**Restaurant delivery robot with three open trays**

**Who and why**
- Restaurants short of floor staff want food carried out and dishes carried back.
- We build the robots; dealers install, adjust and repair them on site with hand tools.
- Volume: 3,000 a year.

**Carrying**
- 13 kg on each tray.
- Each tray takes a bus tub of 500 x 400 mm over its rim.
- Staff and guests reach the trays from front and rear.
- Tray floors 250 to 1,050 mm above the floor, at least 200 mm clear above each; heights can be rearranged.

**Moving**
- 1.2 m/s; stops within 1 m on the level.
- Fully loaded: 5 degree ramps and 10 mm door sills.
- Turns on the spot within a 750 mm circle.
- At most 600 wide, 650 long, 1,450 mm high; 45 kg empty.

**Seeing and showing**
- Notices legs, table edges and low objects ahead.
- Reads the infrared ceiling markers already on our sites.
- 10-inch touch screen for standing users.

**Power**
- 10 hours of service, recharged within 6.
- Uses our existing charger: 29.4 V, 3.5 A, with a 5.5 x 2.1 mm barrel plug.
- Uses our existing dock: two sprung contacts, 99 and 131 mm above the floor. The robot may park 40 mm off centre.
- Battery exchanged on site.

**Surroundings and safety**
- Indoors, hard floors, IP20. A drink spilled on it must not reach the electronics.
- Emergency stop to ISO 13850; robot to ISO 13482.

**Our shop**
- Own assembly and test hall. Regular suppliers for welding, plastics moulding, castings, machining, printing, sheet metal, forging, extrusions, springs, thermoforming, rubber, circuit boards, wood and coating.

The designer's answer:

**What the floor asks of the drive**

Three trays of 13 kg make 39 kg, and I allow the robot 39 kg as well, so 78 kg or 765 N rolls. On a 5 degree ramp the slope takes 765 x sin 5° = 67 N, and rolling at 2% another 15 N. That is 82 N at the floor. With 165 mm tyres it is 82 x 0.0825 / 2 = 3.4 N m at each of two wheels, turning at 139 rpm for 1.2 m/s.

The turning circle decides where those wheels stand. With the drive axle 190 mm behind the middle and casters in front, the far corner of a base this size sweeps a circle of about 960 mm. With the axle in the middle, nothing reaches further than 318 mm from the centre, a circle of 636 mm. So the drive wheels go in the middle and casters at all four corners.

Six wheels on a rigid body don't work. The casters touch the floor 374 mm apart, and at the foot of a 5 degree ramp they bridge the hollow and lift a fixed drive wheel 8 mm clear. I therefore let the body stand on the four casters and press each drive wheel down on a sprung arm. The arm pivots 110 mm ahead of the axle and lets the tyre drop 17 mm and rise 11. Rubber buffers end both travels.

The spring gives 1.8 N/mm and is fitted 28 mm short of its free length, so it pushes with 50 N. Its lever about the pivot is 141 mm against the axle's 110, which puts 65 N on the tyre. The wheel unit's own weight adds about 32 N, for 97 N in all, whatever lies on the trays. Much more would take the weight off the casters: the empty robot weighs 383 N, and the two tyres already carry 194 of it. The price is grip. The arms trail from a pivot 54 mm above the floor, so driving forward adds 54 / 110 = 0.49 of the drive force to the tyres' load, and braking takes as much from it. Climbing the ramp thus needs a friction of 82 / (194 + 40) = 0.35.

**Motors in the wheels**

An in-line gearmotor some 120 mm long, starting at the tyre's inner face 172 mm from the centre, would end 52 mm from the centre, where the boards and their cables belong. A direct-drive hub motor stands only 17 mm out of the tyre's inner face. I buy the stator and magnets (4 N m rated, 10 peak) and build the housing round them: a die-cast cup and cover on a 6202 and a 6003 bearing, whose ratings are in kilonewtons against a load near 100 N. At 0.8 N m/A the ramp draws 4.3 A of the rated 5. The air gap is 0.5 mm, so the magnet bore and bearing seat of the cup are cut in one chucking. The axle is fixed and hollow, and the leads leave through its 8 mm bore.

**Trays open at both ends**

A single column behind the trays would carry 3 x 128 N at about 0.28 m, or 107 N m, and would shut off the rear. Two uprights beside the trays leave both ends open. Of a centred load each rail then takes 64 N, on two M5 screws. The uprights stand 440 mm apart inside, so a 400 mm tub passes. They are extrusions of 100 x 32 mm with 2 mm walls. Ribs behind the inner face give the threads 8 mm of depth.

The frame leans back 6 degrees. A tray moved up one place of 101 mm would thus move back 10.6 mm, so each rail has seven pairs of threads, one for each height, and the tray always stays over the base. The trays are pressed from 2 mm aluminium and lie at 312, 615 and 918 mm. A bent 50 x 8 mm bar joins the uprights at the top and carries the screen and the ceiling camera, and takes a blow on the stop button.

**A low base meant to stay dry**

The chassis is a 5 mm aluminium plate 30 mm above the floor. The casters are 89.5 mm tall, so they stand in round wells and hang from steel bridges. That keeps the battery low. A second plate at 180 mm carries computer, lidar and loudspeakers, and ties the uprights.

The lidar looks out through a slot 26 mm high. Above it sit two depth cameras, one tilted 18 degrees up for table edges and one 18 degrees down for the floor.

Spills run off the deck. Its openings under the hood have 6 mm upstands, the battery hatch closes on foam, and foam tape seals the deck against the skirt. The tape stops short of the uprights, where water runs out through the wheel slots. The power boards lie in a tub whose rim stands 120 mm above the floor.

**Power and stopping**

A 29.4 V charger means seven lithium-ion cells in series, 25.9 V. With 15.6 Ah the pack holds 404 Wh, or 40 W over ten hours. Computer, sensors, screen and light strip take about 28 W, which leaves 12 W for driving, the relays' coils and the head's lamps. At 3.5 A a charge takes 4.5 hours, plus the taper at its end.

The robot's strips for the dock are 126 mm long, so parking 40 mm off centre still leaves 23 mm. They sit behind a diode and are dead when bare.

The stop button has two contacts, each holding one of two relays in series. The drivers stay alive after a stop and brake electrically.

**How it is made**

At 3,000 a year the covers earn moulds, with drafted walls and lapped seams. Sheet pieces used once per robot are laser cut. Those used twice or more (arms, clevises, rails, caster bridges, tabs) are blanked and bent in dies. Cup, cover, stator carrier and upright foot are die-cast and machined only where they fit something. Bearings, casters, dampers, battery, computer, sensors and switches are bought.

**Cables, assembly, service**

Cables to the head run inside the uprights, entering through 17 mm grommet holes at the upper plate. They are drawn in on the bench.

The order is chassis, casters and drives, then boards, upper plate, uprights and head. The skirt's two shells slide on from front and rear, and the deck also parts between the uprights, so the covers come off with the frame standing. The battery comes out after four hatch screws and two strap screws. Its loop passes 23 mm under the lowest tray.

**Check against the brief**

- Payload: 13 kg in the middle of a tray bends its floor, 364 mm between the screws and taken as 220 wide, with 79 MPa of 160. All on one rail, it bends that with 21 MPa of 355. Met. The tub fits between the uprights, and both ends are open.
- Tray floors: 312 to 918 mm, within 250 to 1,050, met. Clear height is 224 mm of 200 at the worst place, under the screen's lower edge. Heights change with hexagon keys.
- Size: 535 x 571 x 1,292 mm of 600 x 650 x 1,450, met. Turning circle 636 mm of 750, met. Mass 39 kg of 45, met.
- Speed: at 1.2 m/s the motors induce 14.5 x 0.8 = 11.6 V of the battery's 25.9, met. Braking at 0.9 m/s² stops it in 0.8 m of 1 and needs a friction of 70 / (194 - 34) = 0.44, met on a dry floor. The full 1.2 m/s² needs 0.63.
- Ramp: met for torque, with 3.4 of 4 N m, but missed for grip. Grip on wet tiles is to be tested. Going down, even braking at 0.5 m/s² needs a friction of 106 / (194 - 52) = 0.75. The tyres must take a share of the trays' load, still to be worked out, without making the robot easier to tip.
- Sills: missed from a standstill. A 65 mm caster needs about its own load as push to climb 10 mm, near 300 N for the front pair, and at a friction of 0.6 the tyres push with 116 / (1 - 0.6 x 0.49) = 165 N. It needs a run. The tyres' share must also ease the front casters enough to cure this.
- Ten hours: to be tested; the margin is thin. Rolling with full trays takes 15 x 1.2 = 18 W, more than the 12 W left. We must ask the buyer what share of the time it drives, and enlarge the pack if 12 W won't cover it. Recharge within 6 hours: 4.5 plus taper, to be tested. Plug and dock: met. Battery exchange: met.
- Sensing ahead and reading the markers: to be tested. Touch screen: met, 10.1 inches, its middle 1.22 m up for standing users.
- IP20: to be tested. Spills and ISO 13850: missed. The hood's open camera windows need panes, or a drink can run in, and the stop button needs a yellow background. Both are then to be tested.
- ISO 13482: missed, for want of the parking brakes, the rear edge and the wider stance described below.

Some weak spots can hurt someone. There is no parking brake, so a robot that is switched off or stopped by the button is not held on a ramp. Each drive wheel needs a spring-applied brake with a hand release, holding at least 67 x 0.0825 / 2 = 2.8 N m. Its place, in or beside the hub, has still to be worked out. Nothing senses to the rear. A pressure-sensitive edge there must stop the drives. The controller must reverse at 0.1 m/s at most, which even at 0.5 m/s² takes 0.1² / (2 x 0.5) = 10 mm to stop, and another 10 if the braking starts 0.1 s late. The edge must therefore give more than 20 mm. It must also touch before the bumper band and still let the dock's contacts reach their strips, so its place has still to be worked out. With the casters turned inward, a push of about 383 x 0.117 / 1.21 = 37 N on the head should tip the empty robot, an estimate still to be tested, so the controller must start it at 0.5 m/s² at most, against 1.2 for stopping. The casters must move out into the 65 mm of width and 79 mm of length still free, and the chassis, skirt and deck with them, with ballast if the sums ask for it.

The model that follows has none of the changes asked for above yet, and its release waits for them.

design.py (build123d, millimetres) builds the pieces and their assembly, and ends with product, the parts list, where each made piece names the folder of its shop programs. Its other words: bodies: what moves as one, the first standing still; joins: how the copies of a body hold; joints: a tree, each at 0 in the pose drawn; stops: copies that meet at the end of a range; loops: pins that close a linkage; rolls: how it runs on the floor; springs: their two ends; order: each copy with the way it comes from, and how far; show: about six seconds of the product at work; along: threaded on before the wire is fixed; carries: the load of its use; yearly: how many are made in a year; spec: the ratings, loads, sizes and flows of such a product; drives: what moves each axis; tools: tool points with their payload; harnesses: wires and cables with their ends, holds and runs, cut to length. Part 1 of 4:

FILE: design.py
"""Three-tray restaurant delivery robot. It drives toward +y; +x is its right side."""

from functools import cache
from math import asin, cos, degrees, dist, radians, sin, tan

from build123d import *


SIDES = (-1, 1)  # left, right
ON_BASE = (Align.CENTER, Align.CENTER, Align.MIN)
HANGING = (Align.CENTER, Align.CENTER, Align.MAX)
CLEARANCE = {3: 3.4, 4: 4.5, 5: 5.5, 6: 6.6, 8: 9}  # ISO 273, medium
CLINCH_HOLE = {3: 4.2, 4: 5.4, 5: 6.4}
WALL, SEAM, DRAFT = 3, 0.8, 2

# Base outline and skirt
BASE_HALF_WIDTH, BASE_HALF_LENGTH = 264, 282
SIDE_R, END_R, CORNER_R = 1100, 560, 150
CHASSIS_Z, CHASSIS_T = 30, 5
FLOOR_Z = CHASSIS_Z + CHASSIS_T
RIM_Z, RIM_WIDTH = 157, 4.7
EAR = [(-96, RIM_Z, 50), (-66, 217, 22), (22, 226, 18), (70, RIM_Z, 45)]  # y, z, radius
SKIRT_SEAM_Y, SKIRT_LAP, LAP_DROP = 78, 6, 10  # half lap between the two shells
BAND_TOP, BAND_T, BAND_PROUD, BAND_FLANGE = 50, 2.4, 3.5, 11
BAND_GAP, BAND_SLOT = 1.2, 7  # room for the ring's shrinkage, round the skirt and at its screws
CONTACT_L, CONTACT_H, CONTACT_T, CONTACT_ZS, CONTACT_STUD_X = 126, 13, 1.5, (99, 131), 35
SWITCH_Y, SWITCH_Z, SWITCH_D, SWITCH_T, SWITCH_DOME_D = 5, 98, 38, 1.5, 18
LEAD_HOLE = 6  # behind the main switch and the light strip
STRIP_L, STRIP_H, STRIP_T, STRIP_Z = 240, 8, 3, 138  # light strip on the front
JACK_Z, FLAP_L, FLAP_H, FLAP_T = 47, 60, 15, 3.4
TETHER_X, TETHER_D, TETHER_HOLE, TETHER_BARB, TETHER_TAIL, FLAP_PULL = 15, 3, 3.4, 4.2, 12, 20  # the flap's stem through the skirt
TAB_Z, TAB_T, TAB_W, TAB_H, TAB_L, TAB_REACH = 44, 2, 14, 16, 21, 17
TAB_SPOTS = [(0, -100), (0, 100), (180, -100), (180, 100), (90, -50), (90, 50), (270, -50), (270, 50)]  # wall, offset

# Deck, hatch and hood. Rows: z, half width, rear, front, corner radius
DECK_BOWS, DECK_HEM_Z, HEM_FLARE, DECK_Z = (SIDE_R - 11, END_R - 11), 148, 0.3, 215
DECK_ROWS = [(RIM_Z, 253, -271, 271, 139), (170, 252, -255, 266, 138), (185, 250, -227, 258, 136),
             (199, 248, -192, 249, 134), (209, 244, -157, 241, 132), (DECK_Z, 238, -125, 233, 128)]
DECK_SEAM_Y, DECK_LAP, UPSTAND = -20, 8, 6  # half lap between the uprights; rims that keep spills out of the openings
HATCH_W, HATCH_REAR, HATCH_FRONT, HATCH_R = 270, -246, -74, 24
LEDGE_W, LEDGE_DROP, SEAL_W, SEAL_T = 8.5, 2, 5, 3  # hatch and skirt squeeze their seals by a third
SEAL_END_Y = 86  # the deck's seals end at the skirt's ears, beside the wheel slots
HATCH_SCREWS = [(s * 106, y) for s in SIDES for y in (-98, -172)]
DECK_SCREWS = [(s * x, y) for s in SIDES for x, y in ((152, -150), (166, -62), (166, 28), (166, 150))]
BAY_W, BAY_REAR, BAY_R, BULKHEAD_Y = 300, -34, 14, 92  # opening under the hood
HOOD_Z, HOOD_EDGE_R, HOOD_BOWS = 291, 16, (2500, END_R)
HOOD_ROWS = [(DECK_Z + 0.5, 198, -70, 230, 70), (HOOD_Z, 176, -42, 206, 70)]
ROOF_Z, BRIDGE_T = 243, 2  # the lidar slot's roof
WINDOW_L, WINDOW_H, WINDOW_X, WINDOW_Z = 104, 30, 60, 262
HOOD_SCREWS = [(s * 124, y) for y in (0, 125) for s in SIDES]
LIDAR_Y, LIDAR_D = 165, 60

# Frame: sizes along and across the leaning uprights
LEAN = 6
FRAME = Rot(LEAN, 0, 0)
UPRIGHT_X, UPRIGHT_T, UPRIGHT_W, UPRIGHT_FACE, CREASE = 220, 32, 100, 60, 25
UPRIGHT_FROM, UPRIGHT_TO, UPRIGHT_WALL = 52, 1112, 2
ARCH_R, SHELL = 88, 2.5
ARCH_X, ARCH_UNDER = UPRIGHT_X - ARCH_R, UPRIGHT_TO + ARCH_R
PARTING = ARCH_UNDER + CREASE
RIB_Y, RIB_W, RIB_DEPTH = 19, 9, 8  # ribs behind the inner face, tapped M5
PORT_X, PORT_YS, PORT_THREAD = 25, (-35, -18, 18, 35), 18  # M6 screw ports
TIE_Z, GROMMET_HOLE = 199, 17  # where the upper plate ties the uprights
BAR_W, BAR_T, BAR_LEG, BAR_LIFT, BAR_SCREWS, BAR_SINK = 50, 8, 70, 8.5, (20, 55), 11.2  # crossbar
BAR_UNDER = ARCH_UNDER + BAR_LIFT
BAR_TOP = BAR_UNDER + BAR_T
ARCH_SCREWS = [(s * 126, y) for s in SIDES for y in (-15, 15)]
CORNER_SCREWS, CORNER_SEAT = [(s * 200, e * 33) for s in SIDES for e in SIDES], UPRIGHT_TO + 80  # beside the crossbar
LIP_H, LIP_INSET, LIP_PLAY, LIP_Y = 2, 1.4, 0.1, 45  # half lap between the arch's shells
TONGUE_L, TONGUE_W, TONGUE_T, TOP_TONGUE, BOTTOM_TONGUE = 10, 5, 1.6, (27.3, 7), (4.6, 13.6)  # spigots in the uprights

# Head. Pod rows: height, then half width and place of its tail and of its shoulder, half width of its neck
POD_TOP, POD_UNDER, POD_NOSE, POD_TAIL = 1252, 1190, 130, -80
POD_WAIST = (PARTING, 92, -88, 140, -28, 104)
POD_CROWN = (POD_TOP, 74, -60, 102, -22, 84)
POD_BELLY = (POD_UNDER, 76, -52, 98, -18, 92)
LENS_H, LENS_END, LENS_SHELF, LENS_RAKE = 12, -68, -44, 27
LENS_Z = PARTING - LENS_H / 2
LENS_SCREWS = [(s * 62, -52) for s in SIDES]
STOP_AT, POWER_AT, EYE_Y, EYE_D = (74, -8), (-74, -8), 0, 30
PANEL_HOLE = 22.3  # IEC 60947-5-1 panel hole
STOP_PROPS = [(STOP_AT[0], 14), (90, 8)]  # take a blow on the stop button to the crossbar
SCREEN_W, SCREEN_H, SCREEN_R, SCREEN_DEPTH, BEZEL_T, SCREEN_TILT = 256, 160, 12, 17, 5, 24
SCREEN_Y, SCREEN_Z = 69, 1211
SCREEN = Pos(0, SCREEN_Y, SCREEN_Z) * Rot(0, 0, 180) * Rot(90 - SCREEN_TILT, 0, 0)
SCREEN_SCREWS = [(s * 104, y) for s in SIDES for y in (-58, 58)]
NECK_SCREWS = [(s * 40, y) for s in SIDES for y in (21, 33)]
SCREEN_SOCKET = (66, 28)
PANEL_BACK, GLASS_T, GLASS_BORDER = 8, 1.5, 3

# Trays
TRAY_W, TRAY_L, TRAY_R, TRAY_T, TRAY_RIM, TRAY_FLARE, TRAY_FILLET = 419, 510, 44, 2, 18, 8, 13
WING = [(-186, TRAY_RIM, 30), (-122, 52, 30), (-25, 52, 100), (140, TRAY_RIM, 100)]  # y, z, radius
TRAY_Y, TRAY_Z, TRAY_STEP, TRAY_PLACES, TRAY_SETTINGS = -4, 615, 101, 7, (-3, 0, 3)
RAIL_L, RAIL_W, RAIL_H, RAIL_T, RAIL_SCREW_Z = 220, 50, 36, 2.5, 25
FIXING_X, FIXING_SPAN, TRAY_SINK = 182, 130, 7  # a tray's screws lie flush under its mat
RAIL_SHIFT, RAIL_HOLE = 5, 5.3  # a rail lies a little ahead of its screws, so that it has a pair of holes for each side
RAIL_Y = RAIL_SHIFT - (TRAY_Z + RAIL_SCREW_Z) * tan(radians(LEAN))
RAIL_STEP = TRAY_STEP * tan(radians(LEAN))
TRAY_SCREWS = [(s * FIXING_X, RAIL_Y + e * FIXING_SPAN / 2) for s in SIDES for e in SIDES]
MAT_T, MAT_MARGIN = 2, 12
TRAY_LEVELS = {k: TRAY_Z + k * TRAY_STEP for k in range(-(TRAY_PLACES // 2), TRAY_PLACES // 2 + 1)}

# Hub motor: z along the axle, outward from the middle of the tyre
WHEEL_D, WHEEL_W, TRACK, TYRE_GRIP = 165, 45, 390, 0.6
AXLE_Z = WHEEL_D / 2
RIM_R, RIM_TAPER, CUP_BORE_R, CUP_MOUTH, CUP_FLOOR = 63, 0.5, 57, -19, 19
COVER_R, COVER_FLOOR, COVER_SCREW_R, COVER_SCREWS = 68, -26, 60, 6
RIM_FLANGE, RIM_KEYS, RIM_KEY_W, RIM_KEY_H = 16.5, 12, 5, 2  # the tyre sits on keys, between the cup's flange and the cover
SPIGOT_R, SPIGOT_END = CUP_BORE_R - 0.04, -16
SEAT_R, CUP_BEARING, COVER_BEARING = 34.98 / 2, (7.5, 18.5), (-36, COVER_FLOOR)  # 35 N7, for a 6202 and a 6003
STACK, STATOR_R, STATOR_BORE_R, COIL_HEAD, SLOTS, MAGNETS = (-12, 10), 51.5, 30, 5, 27, 30
MAGNET_SPAN, POLE_RING = (STACK[0] - 3, STACK[1] + 1), (84, 74, 4)  # the magnets reach out toward the Hall switches
HALL_T, HALL_Z, ENCODER_H, ENCODER_GAP = 1.2, STACK[0] - COIL_HEAD - 1, 1.1, 0.5  # the chip's height on its board, and its air gap
RING_SEAT = HALL_Z - HALL_T - ENCODER_H - ENCODER_GAP - POLE_RING[2]
PILOT_R, PILOT_TOP = POLE_RING[0] / 2 + 0.05, RING_SEAT + 1.8  # centres the pole ring on the bearing
HUB_R, HUB_END, PRESS, STACK_PRESS, CARRIER_R = 10, 4, 0.05, 0.09, 32
WAVE_GAP, WAVE_H, TIP_D = 0.5, 0.7, 14.99  # a wave washer holds the rotor against the axle's shoulder; 15 g6 under the 6202
KEY_W, KEY_H, KEY_L, KEY_Z, KEY_FLOOR = 6, 4, 12, -4, 7.5  # DIN 6885-3
KEYWAY_TO = KEY_FLOOR + KEY_H + 0.2
# Faces left as cast: r, z, radius
COVER_DISH = [(9.5, -39.5), (21, -39.5, 1.5), (22, -29, 2), (54.5, -29, 2), (56, -WHEEL_W / 2, 1), (COVER_R - 0.2, -WHEEL_W / 2)]
CUP_WEB = [(55.6, CUP_FLOOR, 2), (22.5, CUP_FLOOR, 2), (22, CUP_BEARING[0] - 0.5)]
CUP_FACE = [(14, CUP_BEARING[1] + 1), (0, CUP_BEARING[1] + 1), (0, WHEEL_W / 2)]
COVER_WEB = [(54, SPIGOT_END), (52.5, COVER_FLOOR, 1.5)]
RING_RIM = [(45.2, COVER_FLOOR, 0.8), (44.8, PILOT_TOP)]
RING_FOOT = [(36.5, RING_SEAT), (35.3, COVER_FLOOR)]
COVER_LIP = [(14, COVER_BEARING[0] - 1), (9.7, COVER_BEARING[0] - 1)]
CARRIER_INBOARD = [(15, STACK[0]), (15.5, -5, 1.5), (25.5, -5, 1.5), (26, STACK[0])]
CARRIER_OUTBOARD = [(CARRIER_R - 0.2, 15), (27, 15), (26, -1, 1.5), (15.5, -1, 1.5), (15, HUB_END)]
AXLE_D, AXLE_FLAT, AXLE_BORE, AXLE_WINDOW, AXLE_WINDOW_W, AXLE_WINDOW_FLOOR = 16, 7, 8, (-24.5, -12.5), 7, 1.5
AXLE_BORE_END = AXLE_WINDOW[1] - 3

# Suspension and casters
# The body stands on four casters. Each drive wheel trails on a sprung arm, which presses it down with about 100 N at any load.
# The arm droops further than it rises, so that the tyre still drives while the casters bridge the foot of a ramp
ARM_X, ARM_W, ARM_SEAT, ARM_T, ARM_TAIL, ARM_CHEEK, ARM_EDGE = HOOD_SCREWS[1][0], 70, 52, 4, -26, 28, 72
ARM_Z = AXLE_Z + AXLE_FLAT
AXLE_END, AXLE_SHOULDER = (ARM_X + s * ARM_SEAT / 2 - TRACK / 2 for s in SIDES)
PIVOT_Y, PIVOT_Z, PIVOT_EYE, PIN_D, BUSH_D, DROOP, BUMP = 110, 54, 13, 10, 12, 8.8, 5.7
BUSH_PRESS, BUSH_BORE = 0.08, 10.12  # ISO 3547 bush, drawn free: its bore closes to 10 E10 in the 12 H7 seat
CLEVIS_W, CLEVIS_L, CLEVIS_T = ARM_W - 2 * ARM_T - 3, 58, 4
CLEVIS_Y = PIVOT_Y + PIVOT_EYE - CLEVIS_L / 2
PIN_PLAY, PIN_HEAD_D, PIN_HEAD_T, PIN_L = 0.05, 14, 2.5, ARM_W + 5
GROOVE_AT, GROOVE_D, GROOVE_W = ARM_W + 0.6, 8, 1.05  # DIN 6799 8
CLEVIS_SCREWS = [(s * 11, CLEVIS_Y + e * 19) for s in SIDES for e in SIDES]
DOWEL_D, DOWEL_L, CLEVIS_DOWELS = 4, 10, [(0, CLEVIS_Y + y) for y in (-15, 21)]  # set the wheels parallel
DOWEL_SLOT_L, DOWEL_SLOT_W = 5, 4.1  # the front dowel places the clevis; the rear one, in a slot, only sets it square
CLAMP_W, CLAMP_L, CLAMP_Z, CLAMP_THREAD, CLAMP_LUG = 44, 44, 62, 17, 8
CAP_L, CAP_T = 50, 12
CLAMP_SCREWS = [(s * 15, e * 15) for s in SIDES for e in SIDES]
BUFFER_D, BUFFER_H, DROOP_BUFFER_H, DROOP_BUFFER_Y = 15, 13, 6, -18
LOWER_EYE, UPPER_EYE = (-38, CLAMP_Z + CLAMP_LUG), (-60, 170)  # y, z of the damper's ends
DAMPER_L, DAMPER_IN, DAMPER_OUT = dist(LOWER_EYE, UPPER_EYE), 18, 24  # on a flat floor, and its stroke each way from there
DAMPER_D, DAMPER_ROD_D, DAMPER_EYE_D = 16, 5, 12
DAMPER_GLAND, DAMPER_ROD_END, DAMPER_THREAD = 32, 72, (66, DAMPER_L - 9)  # places from the lower eye
SHOULDER_D, SHOULDER_L, SHOULDER_THREAD = 6, 10, 9.5  # shoulder screws with M5 threads; the upper one is twice as long
DAMPER_X = ARM_X + CLAMP_L / 2 + SHOULDER_L / 2
SPRING_D, SPRING_WIRE, SPRING_COILS, SPRING_FREE, SPRING_FITTED = 21, 2, 13, 90, 62  # 1.8 N/mm
SPRING_SEAT, SPRING_SEAT_D, PRELOAD_RING_T = 12, 23, 4
CASTERS = [(s * 142, e * 187) for e in SIDES for s in SIDES]
CASTER_D, CASTER_W, CASTER_H, CASTER_TRAIL, CASTER_PLATE_T, WELL_R = 65, 24, ARM_Z, 25, 2.5, 61
CASTER_SCREWS = [(s * 22.5, e * 22.5) for s in SIDES for e in SIDES]
SADDLE_W, SADDLE_SPAN, SADDLE_L, SADDLE_T, SADDLE_TURN = 62, 126, 178, 3, 40  # bridge of a caster
SADDLE_SCREWS = [(s * 80, e * 20) for s in SIDES for e in SIDES]

# Plates, posts and upright feet
UPPER_Z, UPPER_T, NOTCH_Y = 180, 3, -46
UPPER_TOP = UPPER_Z + UPPER_T
POST_D, POST_THREAD = 12, 12
POSTS = [(s * x, y) for x, y in ((72, -175), (52, 185)) for s in SIDES]
TOWER_T, TOWER_W, TOWER_Y = 12, 30, -68  # the flat posts that carry the dampers
TOWER_X = DAMPER_X - 1.5 * SHOULDER_L - TOWER_T / 2
TOWER_FOOT_YS, TOWER_TOP_Y = [TOWER_Y + e * 8 for e in SIDES], TOWER_Y - 8
POST_FEET = POSTS + [(s * TOWER_X, y) for s in SIDES for y in TOWER_FOOT_YS]
POST_TOPS = POSTS + [(s * TOWER_X, TOWER_TOP_Y) for s in SIDES]
TIE_Y = -TIE_Z * tan(radians(LEAN))
FOOT_X, FOOT_Y, FOOT_W, FOOT_L, FOOT_T, FOOT_BOSS = 240, -5, 34, 100, 5, 14
FOOT_BOLTS = [(0, FOOT_Y + s * 62) for s in SIDES]
FOOT_PIPS = [(s * 12.5, FOOT_Y + s * 58) for s in SIDES]
PORT_OFFSET = UPRIGHT_X + PORT_X - FOOT_X
LONG_SPACER, STOP_SPACER, SHORT_SPACER, BOARD_SPACER, BOARD_STUD = 60, 50, 45, 10, 8

# Battery, boards and sensors
BATTERY_W, BATTERY_L, BATTERY_H, BATTERY_Y = 100, 150, 90, -160
LOOP_L, LOOP_W, LOOP_H, LOOP_T = 88, 20, 21, 1.5  # the pack's carrying loop
CRADLE_T, CRADLE_H, PAD_L, PAD_W, PAD_T, PAD_SQUEEZED = 1.5, 30, 90, 24, 10, 7.3
BATTERY_Z = FLOOR_Z + CRADLE_T + PAD_SQUEEZED
CRADLE_SCREWS = [(s * 35, e * 25) for s in SIDES for e in SIDES]
STRAP_Y, STRAP_Z, STRAP_T = -130, BATTERY_Z + BATTERY_H + PAD_SQUEEZED, 2
STRAP_SCREWS = [(s * 78, STRAP_Y) for s in SIDES]
BRIDGE_SCREWS = [(s * x, BULKHEAD_Y - 16) for s in SIDES for x in (84, 118)]
UPPER_NUTS = DECK_SCREWS + HATCH_SCREWS + STRAP_SCREWS + BRIDGE_SCREWS
TUB_W, TUB_L, TUB_Y, TUB_T, TUB_TOP = 164, 234, 38, 2, 120  # its rim is higher than a caster throws water at full speed
TUB_FLOOR = FLOOR_Z + TUB_T
TUB_NOTCH_W = 20
TUB_NOTCHES = [*[(s * TUB_W / 2, 2, 58) for s in SIDES], *[(s * 62, TUB_Y - TUB_L / 2, 84) for s in SIDES], (0, TUB_Y + TUB_L / 2, 88)]  # x, y, sill
BOARD_T, BOARD_Z = 1.6, TUB_FLOOR + BOARD_SPACER
MAIN_SIZE, MAIN_Y, MAIN_HOLES = (160, 110), -23, [(x, y) for x in (-75, 0, 75) for y in (-50, 50)]
DRIVER_SIZE, DRIVER_X, DRIVER_Y, DRIVER_HOLES = (80, 100), 41, 104, [(s * 35, e * 45) for s in SIDES for e in SIDES]
BOARD_POSTS = [(x, MAIN_Y + y) for x, y in MAIN_HOLES] + [(s * DRIVER_X + x, DRIVER_Y + y) for s in SIDES for x, y in DRIVER_HOLES]
HEAD_BOARD_SIZE, HEAD_BOARD_Y = (150, 44), -56
HEAD_BOARD_HOLES = [(x, y - HEAD_BOARD_Y) for x, y in LENS_SCREWS]
HALL_RADII, HALL_SPAN = (29, 51), 110
HALL_SCREWS, HALL_BOSS_D, HALL_THREAD = [(s * 16, 18) for s in SIDES], 7, 7
SENSOR_NETS = ("+5V", "GND", "HALL_A", "HALL_B", "HALL_C", "ENC_A", "ENC_B")
COMPUTER_W, COMPUTER_L, COMPUTER_H, COMPUTER_Y = 110, 84, 25, 18
COMPUTER_SCREWS = [(s * 48, e * 35) for s in SIDES for e in SIDES]
LIDAR_SCREWS = [(s * 17, e * 17) for s in SIDES for e in SIDES]
SPEAKER_X, SPEAKER_Y, SPEAKER_L, SPEAKER_W, SPEAKER_H = 108, 135, 80, 50, 24
SPEAKER_SCREWS = [(s * 34, 0) for s in SIDES]
ANTENNA_X, ANTENNA_Y, ANTENNA_L = 177, 62, 40
CAMERA_L, CAMERA_H, CAMERA_SCREW_X = 90, 25, 22.5
CAMERA_YAW, CAMERA_PITCH = 6, 18  # the left camera looks up at table tops, the right one down at the floor
CAMERA_FEET, CAMERA_LIFTS = [(-57, 186), (54, 163)], (17, 33)  # heel of each bracket, and the camera's place along its leg
MOUNT_W, MOUNT_T, MOUNT_LEG, MOUNT_SCREWS = 56, 1.5, 40, [(s * 14, -13) for s in SIDES]  # camera bracket
NECK_W, NECK_T, BRACKET_SCREWS = 100, 2, [(s * 38, e * 15) for s in SIDES for e in SIDES]  # head bracket
EYE_W, EYE_SCREWS = 26, [(0, EYE_Y + s * 18) for s in SIDES]
TIE_POST_H, TIE_MOUNT_H, LANE_Y = 58, 5, 42  # the lane lies between main board and drivers
TIE_POSTS = [(-DRIVER_X, LANE_Y, 0), (DRIVER_X, LANE_Y, 0), (-62, -105, 0), (-62, -150, 0), (150, -98, 90), (0, 180, 0), (0, LANE_Y, 0)]  # x, y, turn
DECK_TIES = [(-165, TIE_Y - 9), (-165, TIE_Y + 9), (165, TIE_Y), (88, TIE_Y - 22)]
TIE_BARS = {"computer": (-24, NOTCH_Y + 6), "battery": (0, NOTCH_Y + 6), "head": (34, NOTCH_Y + 6)}  # spacers under the upper plate
BAR_TIES = [(-108, -9), (-108, 9), (108, 0)]

# Sockets of the bought units: kind, middle of the mouth, way out, row of pins
ABOVE, BELOW, AHEAD, BEHIND, RIGHT, LEFT = (s * Vector(way) for way in ((0, 0, 1), (0, 1, 0), (1, 0, 0)) for s in (1, -1))
SOCKET_SIZES = {"XT60": (16, 8.6, 8), "USB-A": (13, 5.5, 12), "USB-C": (9, 3.3, 7), "JST XH 4": (12.6, 6, 5.5),
                "JST GH 4": (6.6, 4.4, 3.5), "JST PH 2": (6.2, 4.8, 5), "JST PH 4": (10.2, 4.8, 5), "U.FL": (3.2, 3.2, 1)}
COMPUTER_SOCKETS = {
    "supply": ("JST XH 4", (-24, -COMPUTER_L / 2, 12), BEHIND, RIGHT),
    "lidar": ("JST GH 4", (0, COMPUTER_L / 2, 12), AHEAD, RIGHT),
    "screen": ("USB-C", (-COMPUTER_W / 2, -20, 13), LEFT, AHEAD),
    "eye": ("JST GH 4", (-COMPUTER_W / 2, -34, 13), LEFT, AHEAD),
    **{("sound", s): ("JST PH 2", (s * 36, COMPUTER_L / 2, 12), AHEAD, RIGHT) for s in SIDES},
    **{("depth", s): ("USB-A", (s * 20, 31, COMPUTER_H), ABOVE, RIGHT) for s in SIDES},
    **{("radio", s): ("U.FL", (s * 46, 33, COMPUTER_H), ABOVE, AHEAD) for s in SIDES},
}
BATTERY_SOCKET = ("XT60", (0, BATTERY_L / 2 - 14, BATTERY_H), ABOVE, RIGHT)
GAUGE_SOCKET = ("JST PH 4", (26, BATTERY_L / 2 - 14, BATTERY_H), ABOVE, RIGHT)
LIDAR_SOCKET = ("JST GH 4", (0, -LIDAR_D / 2, 12), BEHIND, RIGHT)
CAMERA_SOCKET = ("USB-C", (-36, 0, 0), BEHIND, RIGHT)
EYE_SOCKET = ("JST GH 4", (-EYE_W / 2, 0, 8), LEFT, AHEAD)
PANEL_SOCKET = ("USB-C", (*SCREEN_SOCKET, PANEL_BACK), BELOW, RIGHT)
STOP_BLOCK, STOP_DEPTH, STOP_TRAVEL, SWITCH_TRAVEL = 15, 22, 3, 0.5
WASHER_SEAT, WASHER_T, THIN_NUT_T, LUG_T = CONTACT_T + WALL + 0.02, 0.8, 2, 0.8  # along a contact's stud
LUG_SEAT = WASHER_SEAT + WASHER_T + THIN_NUT_T


# Outlines and features that several pieces share


def rounded_polygon(corners):
    """A face through corners (x, y) or (x, y, radius)."""
    with BuildSketch() as outline:
        with BuildLine():
            Polyline([corner[:2] for corner in corners], close=True)
        make_face()
        for x, y, radius in (corner for corner in corners if len(corner) == 3):
            fillet(outline.vertices().sort_by_distance((x, y, 0))[0], radius)
    return outline.sketch


def folded(path, thickness):
    """The section of a sheet that lies on the left of path, bent at one thickness inside."""
    points = [Vector(point) for point in path]
    normals = [Vector(0, 0, 1).cross(b - a).normalized() for a, b in zip(points, points[1:])]
    near, far = [], []
    for point, before, after in zip(points, normals[:1] + normals, normals + normals[-1:]):
        other = point + (before + after) * (thickness / (1 + before.dot(after)))
        turn = before.cross(after).Z
        radii = [(), ()] if abs(turn) < 1e-6 else [(2 * thickness,), (thickness,)][:: 1 if turn > 0 else -1]
        near.append((point.X, point.Y, *radii[0]))
        far.append((other.X, other.Y, *radii[1]))
    return rounded_polygon(near + far[::-1])


def turned(profile):
    """A solid of revolution about z from corners (r, z) or (r, z, radius)."""
    with BuildPart() as body:
        revolve(Plane.XZ * rounded_polygon(profile), Axis.Z)
    return body.part


def cushion(z, half_width, rear, front, corner, side_r, end_r):
    """A level outline with bowed sides, bowed ends and round corners."""
    middle, half_length = (rear + front) / 2, (front - rear) / 2
    with BuildSketch(Plane(origin=(0, middle, z))) as outline:
        Rectangle(3 * half_width, 3 * half_length)
        for s in SIDES:
            with Locations((s * (half_width - side_r), 0)):
                add(Face(Wire.make_circle(side_r)), rotation=90, mode=Mode.INTERSECT)
            with Locations((0, s * (half_length - end_r))):
                Circle(end_r, mode=Mode.INTERSECT)
        fillet(outline.vertices(), corner)
    return outline.sketch


def base_outline(z, inset):
    """The base's outline at height z, drawn in by inset."""
    end = BASE_HALF_LENGTH - inset
    return cushion(z, BASE_HALF_WIDTH - inset, -end, end, CORNER_R - inset, SIDE_R - inset, END_R - inset)


def skirt_inset(z):
    return (z - FLOOR_Z) * tan(radians(DRAFT))


def on_skirt(wall, offset, z):
    """A place on the skirt's outside, z outward and y up. wall: 0 right, 90 front, 180 left, 270 rear."""
    radius, half = (END_R, BASE_HALF_LENGTH) if wall % 180 else (SIDE_R, BASE_HALF_WIDTH)
    centre = Rot(0, 0, wall) * Pos(half - radius, 0, z) * Rot(0, 0, degrees(asin(offset / radius)))
    return centre * Pos(radius - skirt_inset(z), 0, 0) * Rot(0, 0, 90) * Rot(90 - DRAFT, 0, 0)


def tab_places():
    """The skirt tabs' floor screws: z up, y toward the middle of the base."""
    return [on_skirt(*spot, FLOOR_Z) * Rot(DRAFT - 90, 0, 0) * Pos(0, TAB_REACH) for spot in TAB_SPOTS]


def plan_points(places):
    return [(place.position.X, place.position.Y) for place in places]


def pegs(points, start, end, diameter, flare=DRAFT):
    """Drafted round pegs at points, of that diameter at height start and flaring toward height end."""
    radii = [diameter / 2, diameter / 2 + abs(end - start) * tan(radians(flare))]
    with BuildPart() as body:
        with Locations([(x, y, min(start, end)) for x, y in points]):
            Cone(*radii[:: 1 if end > start else -1], abs(end - start), align=ON_BASE)
    return body.part


def across(outline, reach=300):
    """A side view (y, z) drawn out to both sides along x."""
    with BuildPart() as body:
        extrude(Plane.YZ.offset(-reach) * outline, amount=2 * reach, dir=(1, 0, 0))
    return body.part


def tapered_box(width, length, radius, start, end, flare, at=(0, 0)):
    """A box with round corners, of that size at height start and flaring toward height end."""
    grow = abs(end - start) * tan(radians(flare))
    with BuildPart() as body:
        for z, more in ((start, 0), (end, grow)):
            with BuildSketch(Plane(origin=(*at, z))):
                RectangleRounded(width + 2 * more, length + 2 * more, radius + more)
        loft(ruled=True)
    return body.part


# Base covers


@cache
def skirt_body(inset, drop, bottom=FLOOR_Z - 1):
    """The skirt's solid form, drawn in by inset and with its upper edge lowered by drop."""
    top, reach = 240, 300
    edge = [(y + drop * lean, z - drop, radius + drop * hollow)
            for (y, z, radius), lean, hollow in zip(EAR, (0.6, 0.6, -0.5, -0.5), (1, -1, -1, 1))]
    with BuildPart() as body:
        loft([base_outline(z, inset + skirt_inset(z)) for z in (bottom, top)], ruled=True)
        side_view = rounded_polygon([(-reach, 0), (-reach, RIM_Z - drop), *edge, (reach, RIM_Z - drop), (reach, 0)])
        add(across(side_view), mode=Mode.INTERSECT)
    return body.part


def skirt_holes(end):
    """Place and diameter of a shell's holes: in front (1) for the light strip, behind (-1) for switch, jack, flap and studs."""
    if end > 0:
        return [(on_skirt(90, 0, STRIP_Z), LEAD_HOLE)]
    studs = [(on_skirt(270, s * CONTACT_STUD_X, z), 5.75) for z in CONTACT_ZS for s in SIDES]
    jack = on_skirt(270, 0, JACK_Z)
    return [(on_skirt(0, SWITCH_Y, SWITCH_Z), LEAD_HOLE), (jack, 8.2), (jack * Pos(TETHER_X, 0), TETHER_HOLE), *studs]


def tab_screws(end):
    """The places of one shell's tab screws, by the tab's number."""
    places = {n: on_skirt(*spot, TAB_Z) for n, spot in enumerate(TAB_SPOTS, 1)}
    return {n: place for n, place in places.items() if place.position.Y * end > 0}


def before_seam(further):
    """All that lies in front of the skirt's seam, moved forward by further."""
    y = SKIRT_SEAM_Y + further
    return across(rounded_polygon([(y, 0), (400, 0), (400, 300), (y - 300 * tan(radians(DRAFT)), 300)]), 400)


@cache
def skirt_ring():
    with BuildPart() as skirt:
        add(skirt_body(0, 0, FLOOR_Z))
        upper = [face for face in skirt.faces() if face.normal_at().Z > 0.2]
        fillet([edge for face in upper for edge in face.edges() if sum(edge in f.edges() for f in upper) == 1], 3.5)
        add(skirt_body(WALL, WALL), mode=Mode.SUBTRACT)
        add(skirt_body(RIM_WIDTH, -WALL), mode=Mode.SUBTRACT)
    return skirt.part


def skirt_moulding(end):
    """The front (1) or rear (-1) shell; the rear one's ends lie inside the front one's."""
    with BuildPart() as rebate:
        if end > 0:
            add(skirt_body(WALL / 2 - 0.1, LAP_DROP - SEAM))
            add(before_seam(SKIRT_LAP + SEAM), mode=Mode.SUBTRACT)
        else:
            add(before_seam(0))
            add(skirt_body(WALL / 2 + 0.1, LAP_DROP), mode=Mode.SUBTRACT)
    with BuildPart() as shell:
        add(skirt_ring())
        add(before_seam(SEAM if end > 0 else SKIRT_LAP), mode=Mode.INTERSECT if end > 0 else Mode.SUBTRACT)
        add(rebate.part, mode=Mode.SUBTRACT)
    return shell.part


def skirt_shell(end):
    with BuildPart() as shell:
        add(skirt_moulding(end))
        for place, diameter in skirt_holes(end):
            with Locations(place):
                Hole(diameter / 2, 2 * WALL)
        with Locations(*tab_screws(end).values()):
            add(turned([(0, 1), (5.5, 1), (2.25, -2.25), (2.25, -6), (0, -6)]), mode=Mode.SUBTRACT)  # ISO 10642 M4
    return shell.part


def make_rear_skirt():
    return skirt_shell(-1)


def make_front_skirt():
    return skirt_shell(1)


def band_body(bottom, top, inset, radius):
    """The band's dish; inset holds at its upper edge."""
    with BuildPart() as body:
        loft([base_outline(z, inset + (BAND_TOP - z) * tan(radians(0.7))) for z in (bottom, top)], ruled=True)
        fillet(body.edges().group_by(Axis.Z)[0], radius)
    return body.part


def flap_notch():
    return tapered_box(FLAP_L + 6, 12, 2, JACK_Z - FLAP_H / 2 - SEAM, BAND_TOP + 1, 8, (0, -BASE_HALF_LENGTH))


def make_bumper_band():
    bottom, screws = CHASSIS_Z - BAND_T, [Pos(0, 0, -FLOOR_Z) * place for place in tab_places()]
    with BuildPart() as band:
        add(band_body(bottom, BAND_TOP, -BAND_PROUD, 4))
        add(band_body(CHASSIS_Z, BAND_TOP + 1, -BAND_GAP, 2.5), mode=Mode.SUBTRACT)
        with BuildSketch(Plane.XY.offset(bottom)):
            add(base_outline(0, BAND_FLANGE))
            with Locations([place * Pos(0, -4) for place in screws]):
                RectangleRounded(20, 24, 7, mode=Mode.SUBTRACT)
            with Locations(screws):
                SlotOverall(BAND_SLOT, CLEARANCE[4], rotation=90)
        extrude(amount=BAND_T, mode=Mode.SUBTRACT)
        add(flap_notch(), mode=Mode.SUBTRACT)
    return band.part


def hem_outline(z, grow):
    """The outline of the deck's hem at height z, moved outward by grow."""
    top, half, rear, front, corner = DECK_ROWS[0]
    more = grow + HEM_FLARE * (top - z) / (top - DECK_HEM_Z)
    return cushion(z, half + more, rear - more, front + more, corner + more, *(bow + grow for bow in DECK_BOWS))


@cache
def deck_body(inset=0):
    """The deck's dome; with inset, the room under it."""
    side = 0.8 * inset
    rows = [(z - inset * k, half - side, rear + side * r, front - side, corner - side)
            for (z, half, rear, front, corner), k, r in zip(DECK_ROWS, (0.5, 0.7, 0.8, 0.8, 0.9, 1), (1, 0.8, 0.6, 0.5, 0.4, 0.4))]
    _, half, rear, front, corner = rows[0]
    with BuildPart() as body:
        sections = [cushion(*row, *DECK_BOWS) for row in rows]
        loft(sections)
        hem = cushion(DECK_HEM_Z - inset, half + HEM_FLARE, rear - HEM_FLARE, front + HEM_FLARE, corner + HEM_FLARE, *DECK_BOWS)
        loft([hem, sections[0]], ruled=True)
    return body.part


def hatch_prism(grow, flare):
    length, middle = HATCH_FRONT - HATCH_REAR, (HATCH_FRONT + HATCH_REAR) / 2
    return tapered_box(HATCH_W + 2 * grow, length + 2 * grow, HATCH_R + grow, DECK_HEM_Z, DECK_Z + 1, flare, (0, middle))


def deck_shell(screws):
    """The dome as a shell, with a well down to the upper plate at each screw."""
    with BuildPart() as room:
        add(deck_body(WALL))
        add(pegs(screws, UPPER_TOP, DECK_Z + 1, 14), mode=Mode.SUBTRACT)
    with BuildPart() as shell:
        add(deck_body())
        add(room.part, mode=Mode.SUBTRACT)
        add(pegs(screws, UPPER_TOP + SHELL, DECK_Z + 1, 9.5), mode=Mode.SUBTRACT)
        with Locations([(x, y, UPPER_TOP) for x, y in screws]):
            Hole(CLEARANCE[4] / 2, WALL)
    return shell.part


def deck_notches():
    """The room that the uprights take from the deck's sides."""
    with BuildPart() as room:
        for s in SIDES:
            notches = []
            for z, grow in ((DECK_HEM_Z - 1, 0), (DECK_Z + 1, 1)):
                x, y = UPRIGHT_X - SEAM - grow, DECK_SEAM_Y
                half = [(x, UPRIGHT_FACE / 2 + 2 + grow / 2), (UPRIGHT_X + CREASE - 1, UPRIGHT_W / 2 + 3 + grow), (270, UPRIGHT_W / 2 + 26 + grow)]
                corners = [(s * a, y + b) for a, b in half] + [(s * a, y - b) for a, b in half[::-1]]
                notches.append(Pos(0, 0, z) * rounded_polygon(corners))
            loft(notches, ruled=True)
    return room.part


def under_hatch(drop):
    """All that lies more than drop below the hatch's underside."""
    return Pos(0, 0, -drop) * deck_body(WALL)


def hatch_ledge():
    """A step round the opening, on which the hatch's seal lies"""
    with BuildPart() as recess:
        add(hatch_prism(0.2, 0.6))
        add(under_hatch(LEDGE_DROP), mode=Mode.SUBTRACT)
    with BuildPart() as ledge:
        add(hatch_prism(SHELL, 0.6))
        add(under_hatch(-1), mode=Mode.INTERSECT)
        add(under_hatch(LEDGE_DROP + SHELL), mode=Mode.SUBTRACT)
        add(hatch_prism(-LEDGE_W, 0.6), mode=Mode.SUBTRACT)
        add(recess.part, mode=Mode.SUBTRACT)
    return ledge.part


def deck_openings(grow, start, end, flare):
    """The bay under the hood and the lidar's hole."""
    length = BULKHEAD_Y + SEAM - BAY_REAR
    return [tapered_box(BAY_W + 2 * grow, length + 2 * grow, BAY_R + grow, start, end, flare, (0, BAY_REAR + length / 2)),
            pegs([(0, LIDAR_Y)], start, end, LIDAR_D + 4 + 2 * grow, flare)]


@cache
def whole_deck():
    with BuildPart() as deck:
        add(deck_shell(DECK_SCREWS))
        add(hatch_prism(0.2, 0.6), mode=Mode.SUBTRACT)
        add(hatch_ledge())
        add(deck_openings(1.9, DECK_Z + UPSTAND, DECK_Z - 1, 1))
        add(deck_openings(0, DECK_Z - WALL - 1, DECK_Z + UPSTAND + 1, 1), mode=Mode.SUBTRACT)
        add(deck_notches(), mode=Mode.SUBTRACT)
    return deck.part


def deck_half(mode):
    """The deck parts between the uprights, so that each half comes off with the frame standing."""
    near, far, middle = DECK_SEAM_Y - DECK_LAP / 2, DECK_SEAM_Y + DECK_LAP / 2, DECK_Z - WALL / 2
    gap = SEAM / 2 if mode == Mode.INTERSECT else -SEAM / 2
    ahead = [(near, 300), (near, middle), (far, middle), (far, 0), (400, 0), (400, 300)]
    with BuildPart() as half:
        add(whole_deck())
        add(across(rounded_polygon([(y + gap, z) for y, z in ahead])), mode=mode)
    return half.part


def make_rear_deck():
    return deck_half(Mode.SUBTRACT)


def make_front_deck():
    return deck_half(Mode.INTERSECT)


def make_hatch_seal():
    with BuildPart() as seal:
        add(hatch_prism(-2, 0))
        add(hatch_prism(-2 - SEAL_W, 0), mode=Mode.SUBTRACT)
        add(under_hatch(LEDGE_DROP - SEAL_T), mode=Mode.INTERSECT)
        add(under_hatch(LEDGE_DROP), mode=Mode.SUBTRACT)
    return seal.part


def make_deck_seal():
    """Foam tape round the hem of a deck half, flush with the skirt's rim"""
    with BuildPart() as seal:
        for grow, mode in ((SEAL_T, Mode.ADD), (0, Mode.SUBTRACT)):
            loft([hem_outline(z, grow) for z in (RIM_Z - SEAL_W, RIM_Z)], ruled=True, mode=mode)
        split(bisect_by=Plane.XZ.offset(SEAL_END_Y))
    return seal.part


def make_battery_hatch():
    with BuildPart() as hatch:
        add(deck_shell(HATCH_SCREWS))
        add(hatch_prism(0, -0.6), mode=Mode.INTERSECT)
    return hatch.part


def hood_row(z, inset):
    low, high = HOOD_ROWS
    _, half, rear, front, corner = (a + (b - a) * (z - low[0]) / (high[0] - low[0]) for a, b in zip(low, high))
    return z, half - inset, rear + inset, front - inset, corner - inset


@cache
def hood_body(inset=0):
    with BuildPart() as body:
        loft([cushion(*hood_row(row[0] - inset, inset), *HOOD_BOWS) for row in HOOD_ROWS], ruled=True)
        fillet(body.edges().group_by(Axis.Z)[-1], HOOD_EDGE_R - inset)
    return body.part


def hood_windows():
    """The depth cameras' windows, which widen toward the front."""
    with BuildPart() as windows:
        for s in SIDES:
            for y, grow in ((190, 0), (300, 8)):
                with BuildSketch(Plane((s * WINDOW_X, y, WINDOW_Z), x_dir=(1, 0, 0), z_dir=(0, 1, 0))):
                    SlotOverall(WINDOW_L + grow, WINDOW_H + grow)
            loft(ruled=True)
    return windows.part


def hood_notches():
    """The lidar slot in front and a comb of air outlets behind"""
    slot_top = ROOF_Z - BRIDGE_T
    with BuildPart() as notches:
        add(across(rounded_polygon([(BULKHEAD_Y - 2, DECK_Z - 5), (BULKHEAD_Y + 2, slot_top, 8), (300, slot_top), (300, DECK_Z - 5)])))
        with GridLocations(12, 0, 13, 1):
            add(tapered_box(5, 30, 1, DECK_Z + 18, DECK_Z, DRAFT, (0, -64)))
    return notches.part


def make_sensor_hood():
    with BuildPart() as hood:
        add(hood_body())
        add(hood_body(WALL), mode=Mode.SUBTRACT)
        add(hood_notches(), mode=Mode.SUBTRACT)
        add(hood_windows(), mode=Mode.SUBTRACT)
        with Locations([(x, y, HOOD_Z) for x, y in HOOD_SCREWS]):
            Hole(CLEARANCE[4] / 2, 2 * WALL)
    return hood.part


def bowed_plate(outline, z, thickness, bow=END_R):
    """A plate of that outline which lies at height z on the skirt's wall of that bow."""
    radius = bow - skirt_inset(z)
    with BuildPart() as plate:
        with Locations(Pos(0, 0, -radius) * Rot(90, 0, 0)):
            Cylinder(radius + thickness, 40)
            Cylinder(radius, 40, mode=Mode.SUBTRACT)
        add(outline, mode=Mode.INTERSECT)
    return plate.part


def contact_studs():
    """The studs' places on a contact's face, z inward."""
    radius = END_R - skirt_inset(CONTACT_ZS[0])
    return [Pos(0, 0, -radius) * Rot(0, degrees(asin(s * CONTACT_STUD_X / END_R)), 0) * Pos(0, 0, radius + CONTACT_T) * Rot(180, 0, 0)
            for s in SIDES]


def make_charge_contact():
    radius = END_R - skirt_inset(CONTACT_ZS[0])
    sweep_angle, axis = degrees(CONTACT_L / radius), Axis((0, 0, -radius), (0, 1, 0))
    with BuildPart() as contact:
        with BuildSketch(Plane.YZ, mode=Mode.PRIVATE) as section:
            Rectangle(CONTACT_H, CONTACT_T, align=(Align.CENTER, Align.MIN))
        revolve(section.sketch.rotate(axis, -sweep_angle / 2), axis, sweep_angle)
        with Locations(contact_studs()):
            Hole(2, 2 * CONTACT_T)
    return contact.part


def make_jack_flap():
    stem, catch = TETHER_D / 2, -WALL - FLAP_PULL - 0.25
    with BuildPart() as flap:
        add(bowed_plate(tapered_box(FLAP_L, FLAP_H, 4, -2, 5, -DRAFT), JACK_Z, FLAP_T))
        Cylinder(4.87, 4, mode=Mode.SUBTRACT)  # grips the jack's collar
        with Locations((TETHER_X, 0)):  # pulled out, the flap hangs aside on this stem; its tail draws the barb through the skirt
            add(turned([(0, 1), (stem, 1), (stem, catch), (TETHER_BARB / 2, catch), (TETHER_BARB / 2, catch - 0.6), (1, catch - 4),
                        (0.9, catch - TETHER_TAIL), (0, catch - TETHER_TAIL)]))
    return flap.part


# Frame and head


def frame_section(inset=0, crease_r=0):
    """The section of uprights and arch: x outward from the inner face, y fore and aft."""
    edge, face = UPRIGHT_W / 2, UPRIGHT_FACE / 2
    with BuildSketch() as section:
        with BuildLine():
            shoulder = [(UPRIGHT_T - 3, s * (edge - 2.5)) for s in SIDES]
            Polyline(shoulder[0], (CREASE, -edge), (0, -face), (0, face), (CREASE, edge), shoulder[1])
            ThreePointArc(shoulder[1], (UPRIGHT_T, 0), shoulder[0])
        make_face()
        if inset:
            offset(amount=-inset, kind=Kind.INTERSECTION)
        fillet(section.vertices().group_by(Axis.X)[-1], 5 - inset)
        fillet(section.vertices().group_by(Axis.X)[0], 9 - inset)
        if crease_r:
            widest = section.vertices().sort_by(Axis.Y)
            fillet([widest[0], widest[-1]], crease_r)
    return section.sketch


def upright_section():
    with BuildSketch() as room:
        add(frame_section(UPRIGHT_WALL, 1))
        with Locations([(0, s * RIB_Y) for s in SIDES]):
            RectangleRounded(2 * RIB_DEPTH, RIB_W, 1, mode=Mode.SUBTRACT)
        with Locations([(PORT_X + 5, y) for y in PORT_YS]):
            SlotCenterToCenter(10, 9.6, mode=Mode.SUBTRACT)
        with Locations([(PORT_X, y) for y in PORT_YS]):
            Circle(2.5)
            Rectangle(6, 2.4, align=(Align.MAX, Align.CENTER))
    with BuildSketch() as section:
        add(frame_section(crease_r=1.5))
        add(room.sketch, mode=Mode.SUBTRACT)
    return section.sketch


def along_upright(z):
    """How far along the upright its middle line is at height z."""
    return z / cos(radians(LEAN))


def bar_screws():
    """Where the crossbar's screws pass the inner wall: y, z."""
    return [(s * RIB_Y, UPRIGHT_TO - down) for s in SIDES for down in BAR_SCREWS]


def rib_threads(*heights):
    """A pair of threads in the inner wall at each height: y, z. The pair is square to the upright, so that one piece serves both sides."""
    return [(s * RIB_Y, along_upright(z)) for z in heights for s in SIDES]


def rib_offsets():
    """The same pair as seen from a level piece, about its middle: y, z."""
    return [(e * RIB_Y * cos(radians(LEAN)), e * RIB_Y * sin(radians(LEAN))) for e in SIDES]


def upright_threads():
    return rib_threads(TIE_Z, *(z + RAIL_SCREW_Z for z in TRAY_LEVELS.values()))


def on_inner_face(points, proud=0):
    return [Pos(-proud, y, z) * Rot(0, -90, 0) for y, z in points]


def make_upright():
    bore = CLEARANCE[5] / 2
    with BuildPart() as upright:
        extrude(Pos(0, 0, UPRIGHT_FROM) * upright_section(), amount=UPRIGHT_TO - UPRIGHT_FROM, dir=(0, 0, 1))
        with Locations(on_inner_face([(0, along_upright(TIE_Z))])):
            Hole(GROMMET_HOLE / 2, RIB_DEPTH)
        with Locations(on_inner_face(upright_threads())):
            Hole(2.5, RIB_DEPTH + 1)
        with Locations(on_inner_face(bar_screws())):
            CounterSinkHole(bore, BAR_SINK / 2, RIB_DEPTH + 1, 90)  # ISO 10642 M5
        with Locations([(PORT_X, y, UPRIGHT_FROM) for y in PORT_YS]):
            Hole(3, PORT_THREAD)
    return upright.part


def pod_outline(row, inset):
    z, tail, tail_y, shoulder, shoulder_y, neck = row
    half = [(tail - inset / 2, tail_y + inset, 18 - inset), (shoulder - 1.3 * inset, shoulder_y + inset / 4, 40 - inset), (neck - inset, POD_NOSE)]
    return Pos(0, 0, z) * rounded_polygon(half + [(-x, *rest) for x, *rest in half[::-1]])


def pod_body(cap, inset):
    """The half of the head's pod between the waist and cap; it starts just beyond the waist."""
    way = 1 if cap[0] > PARTING else -1
    heights = (PARTING - way * (1 + inset), cap[0] - way * inset)
    rows = [[a + (b - a) * (z - PARTING) / (cap[0] - PARTING) for a, b in zip(POD_WAIST, cap)] for z in heights]
    with BuildPart() as body:
        loft([pod_outline(row, 1.35 * inset) for row in rows], ruled=True)
        rim = body.edges().group_by(Axis.Z)[-1 if way > 0 else 0]
        fillet(rim.sort_by(Axis.Y)[:-1], 12 - inset)
    return body.part

def round_corners(section):
    """A section of the frame, swept round both corners of the arch."""
    with BuildPart() as corners:
        revolve(Pos(UPRIGHT_X, 0, UPRIGHT_TO) * section, Axis((ARCH_X, 0, UPRIGHT_TO), (0, -1, 0)), 90)
        mirror(about=Plane.YZ)
    return corners.part


@cache
def arch_body(cap, inset=0):
    """The arch with one half of the pod; with inset, the room in it."""
    with BuildPart() as body:
        add(round_corners(frame_section(inset)))
        extrude(Pos(ARCH_X, 0, ARCH_UNDER) * Rot(0, -90, 0) * frame_section(inset), amount=2 * ARCH_X, dir=(-1, 0, 0))
        add(pod_body(cap, inset))
    return body.part


def within_crease():
    """All that lies on the inner side of the seam between the arch's shells."""
    x, z, radius = UPRIGHT_X + CREASE, PARTING, ARCH_R + CREASE
    with BuildPart() as body:
        extrude(Plane.XZ.offset(-200) * rounded_polygon([(-x, 1000), (x, 1000), (x, z, radius), (-x, z, radius)]), amount=400, dir=(0, -1, 0))
    return body.part


def before_screen():
    """All that lies in front of the screen's back."""
    with BuildPart() as body:
        with Locations(SCREEN * Pos(0, 0, -0.3)):
            Box(SCREEN_W, 96, 100, align=ON_BASE)
    return body.part


def lens_notch(way):
    """The light lens's room in the upper (1) or lower (-1) shell."""
    edge, rake = PARTING + way * (LENS_H / 2 + 0.2), tan(radians(LENS_RAKE if way > 0 else DRAFT))
    front = [(LENS_END + 0.4 - way * (z - PARTING) * rake, z) for z in (PARTING - way, edge)]
    return across(rounded_polygon([(-130, PARTING - way), *front, (-130, edge)]), 130)


def seam_lip(end, rebate=False):
    """The half lap round both corners, or the room for it: in front (1) the upper shell has the lip, behind (-1) the lower one."""
    play, inner = (LIP_PLAY, UPRIGHT_FACE / 2 + 9) if rebate else (0, LIP_Y)
    tip, root = CREASE - end * (LIP_H + 2 * play), CREASE + end * WALL
    with BuildSketch() as section:
        add(frame_section(LIP_INSET - play))
        corners = [(tip, end * (inner + 0.4)), (root, end * inner), (root, end * UPRIGHT_W), (tip, end * UPRIGHT_W)]
        add(rounded_polygon(corners), mode=Mode.INTERSECT)
    return round_corners(section.sketch)


def tongues(place, rise, cap):
    """A shell's spigots: two ribs at each end, which rise inside its wall and run on, tapered, down the wall of the upright."""
    x, y = place
    wall = 1 if x > CREASE else -1
    with BuildPart() as ribs:
        add([tapered_box(TONGUE_W + 2, TONGUE_T, 0.5, UPRIGHT_TO, UPRIGHT_TO + rise, 0.6 * wall, (UPRIGHT_X + x + wall, e * y)) for e in SIDES])
        add(arch_body(cap, SHELL / 2), mode=Mode.INTERSECT)
        for e in SIDES:
            for drop, size in ((0, 1), (TONGUE_L, 0.75)):
                with BuildSketch(Plane(origin=(UPRIGHT_X + x, e * y, UPRIGHT_TO - drop))):
                    RectangleRounded(size * TONGUE_W, size * TONGUE_T, 0.5)
            loft(ruled=True)
        mirror(about=Plane.YZ)
    return ribs.part


def make_arch_top():
    with BuildPart() as room:
        add(arch_body(POD_CROWN, SHELL))
        add(pegs(ARCH_SCREWS, BAR_TOP, POD_TOP, 7, 1), mode=Mode.SUBTRACT)
    with BuildPart() as bosses:
        add(pegs(CORNER_SCREWS, CORNER_SEAT, PARTING, 7, 1))
        add(arch_body(POD_CROWN, SHELL / 2), mode=Mode.INTERSECT)
        add(pegs(CORNER_SCREWS, CORNER_SEAT + 12, CORNER_SEAT, 2.6, 0.6), mode=Mode.SUBTRACT)
    with BuildPart() as shell:
        add(arch_body(POD_CROWN))
        add(pegs([(0, EYE_Y)], POD_TOP + 2, POD_TOP - 1, EYE_D + 8, 60))
        add(room.part, mode=Mode.SUBTRACT)
        add(within_crease(), mode=Mode.SUBTRACT)
        add(seam_lip(-1, rebate=True), mode=Mode.SUBTRACT)
        add([seam_lip(1), bosses.part, tongues(TOP_TONGUE, 42, POD_CROWN)])
        add(before_screen(), mode=Mode.SUBTRACT)
        add(lens_notch(1), mode=Mode.SUBTRACT)
        split(bisect_by=Plane.XZ.offset(-POD_TAIL), keep=Keep.BOTTOM)
        add(pegs(ARCH_SCREWS, BAR_TOP, PARTING, 7, 1))
        add(pegs(STOP_PROPS, BAR_TOP + 0.2, POD_TOP - SHELL + 1, 3.5, 0.6))
        add(pegs(ARCH_SCREWS, BAR_TOP + 12, BAR_TOP, 2.6, 0.6), mode=Mode.SUBTRACT)
        for at, diameter in ((STOP_AT, PANEL_HOLE), (POWER_AT, 16.2), ((0, EYE_Y), EYE_D - 8)):
            with Locations((*at, POD_TOP)):
                Hole(diameter / 2, 2 * SHELL)
        add(pegs([(0, EYE_Y)], POD_TOP, POD_TOP + 3, EYE_D + 1), mode=Mode.SUBTRACT)
    return shell.part


def make_arch_bottom():
    with BuildPart() as room:
        add(arch_body(POD_BELLY, SHELL))
        add(pegs(ARCH_SCREWS, BAR_UNDER, ARCH_UNDER, 12), mode=Mode.SUBTRACT)
        add(pegs(CORNER_SCREWS, CORNER_SEAT, UPRIGHT_TO, 12, 1), mode=Mode.SUBTRACT)
        add(pegs(LENS_SCREWS, LENS_Z, POD_UNDER, 6, 0.6), mode=Mode.SUBTRACT)
    with BuildPart() as shell:
        add(arch_body(POD_BELLY))
        add(room.part, mode=Mode.SUBTRACT)
        add(within_crease(), mode=Mode.INTERSECT)
        add(seam_lip(1, rebate=True), mode=Mode.SUBTRACT)
        add([seam_lip(-1), tongues(BOTTOM_TONGUE, 12, POD_BELLY)])
        add(before_screen(), mode=Mode.SUBTRACT)
        add(lens_notch(-1), mode=Mode.SUBTRACT)
        split(bisect_by=Plane.XZ.offset(-POD_TAIL), keep=Keep.BOTTOM)
        add(pegs(ARCH_SCREWS, BAR_UNDER - SHELL, ARCH_UNDER - 1, 7.6), mode=Mode.SUBTRACT)
        add(pegs(CORNER_SCREWS, CORNER_SEAT - SHELL, UPRIGHT_TO, 7.6, 1), mode=Mode.SUBTRACT)
        with Locations([(x, y, BAR_UNDER) for x, y in ARCH_SCREWS] + [(x, y, CORNER_SEAT) for x, y in CORNER_SCREWS]):
            Hole(2, WALL)
        add(pegs(LENS_SCREWS, LENS_Z - 22, LENS_Z, 1.9, 0.6), mode=Mode.SUBTRACT)
    return shell.part


def lens_body(bottom, top, inset):
    with BuildPart() as body:
        loft([pod_outline((z, *POD_WAIST[1:]), inset + (LENS_Z + LENS_H - z) * tan(radians(DRAFT))) for z in (bottom, top)], ruled=True)
    return body.part


def make_light_lens():
    top = LENS_Z + LENS_H
    with BuildPart() as lens:
        add(lens_body(LENS_Z, top, 4))
        add(lens_body(LENS_Z + SHELL, top + 1, 4 + WALL), mode=Mode.SUBTRACT)
        ends = [(LENS_END + 0.1, LENS_Z), (LENS_END, PARTING), (LENS_END - LENS_H / 2 * tan(radians(LENS_RAKE)), top)]
        add(across(rounded_polygon([(-130, LENS_Z), *ends, (-130, top)])), mode=Mode.INTERSECT)
        with BuildSketch(Plane.XY.offset(LENS_Z)):  # shelf under the head board
            with Locations((0, (LENS_END - 5 + LENS_SHELF) / 2)):
                RectangleRounded(146, LENS_SHELF - LENS_END + 5, 4)
            with Locations(LENS_SCREWS):
                Circle(CLEARANCE[3] / 2, mode=Mode.SUBTRACT)
        extrude(amount=SHELL)
    return lens.part


def screen_body(inset):
    with BuildPart() as body:
        add(tapered_box(SCREEN_W - 2 * inset, SCREEN_H - 2 * inset, SCREEN_R - inset, SCREEN_DEPTH, inset, -4))
        fillet(body.edges().group_by(Axis.Z)[0], 8 - inset)
    return body.part


def make_screen_back():
    with BuildPart() as back:
        add(screen_body(0))
        add(screen_body(SHELL), mode=Mode.SUBTRACT)
        add(pegs(SCREEN_SCREWS, PANEL_BACK, 1, 11))
        add(pegs(SCREEN_SCREWS, PANEL_BACK - SHELL, -1, 7), mode=Mode.SUBTRACT)
        with Locations(SCREEN_SCREWS):
            Hole(CLEARANCE[3] / 2)
        with BuildSketch():
            with Locations(NECK_SCREWS):
                Circle(CLEARANCE[4] / 2)
            with Locations(SCREEN_SOCKET):
                RectangleRounded(22, 16, 4)
        extrude(amount=SHELL, mode=Mode.SUBTRACT)
    return back.part


def screen_box(inset, start, end, flare):
    return tapered_box(SCREEN_W - 2 * inset, SCREEN_H - 2 * inset, SCREEN_R - inset, start, end, flare)


def make_screen_bezel():
    front = SCREEN_DEPTH + BEZEL_T
    with BuildPart() as bezel:
        add(screen_box(0, SCREEN_DEPTH, front, -1))
        add(screen_box(SHELL + 0.2, SCREEN_DEPTH, SCREEN_DEPTH - 2, -4))  # lip that centres it in the back
        add(screen_box(SHELL + 1.8, SCREEN_DEPTH + 1, SCREEN_DEPTH - 3, 2), mode=Mode.SUBTRACT)
        add(screen_box(7, SCREEN_DEPTH, front, 2), mode=Mode.SUBTRACT)
        add(screen_box(GLASS_BORDER - 0.5, front - GLASS_T, front + 1, 2), mode=Mode.SUBTRACT)
    return bezel.part


# Trays


def tray_body(inset, top):
    """The tray's dish, from its floor up to top."""
    shrink = inset * (1 / cos(radians(TRAY_FLARE)) - tan(radians(TRAY_FLARE)))
    with BuildPart() as body:
        add(tapered_box(TRAY_W - 2 * shrink, TRAY_L - 2 * shrink, TRAY_R - shrink, inset, top, TRAY_FLARE, (0, TRAY_Y)))
        fillet(body.edges().group_by(Axis.Z)[0], TRAY_FILLET - inset)
    return body.part


def make_tray():
    with BuildPart() as tray:
        add(tray_body(0, 60))
        add(tray_body(TRAY_T, 61), mode=Mode.SUBTRACT)
        add(across(rounded_polygon([(-300, -1), (-300, TRAY_RIM), *WING, (300, TRAY_RIM), (300, -1)])), mode=Mode.INTERSECT)
        with Locations([(x, y, TRAY_T) for x, y in TRAY_SCREWS]):
            CounterSinkHole(CLEARANCE[4] / 2, TRAY_SINK / 2, 2 * TRAY_T, 90)
    return tray.part


def make_tray_mat():
    with BuildPart() as mat:
        with BuildSketch():
            RectangleRounded(TRAY_W - 2 * MAT_MARGIN, TRAY_L - 2 * MAT_MARGIN, TRAY_R - MAT_MARGIN)
        extrude(amount=MAT_T)
    return mat.part


def rail_holes():
    """Seven pairs of M4 threads: each keeps the tray over the base at one height on the leaning uprights."""
    return [(FIXING_X - UPRIGHT_X, e * FIXING_SPAN / 2 + (k - TRAY_PLACES // 2) * RAIL_STEP) for e in SIDES for k in range(TRAY_PLACES)]
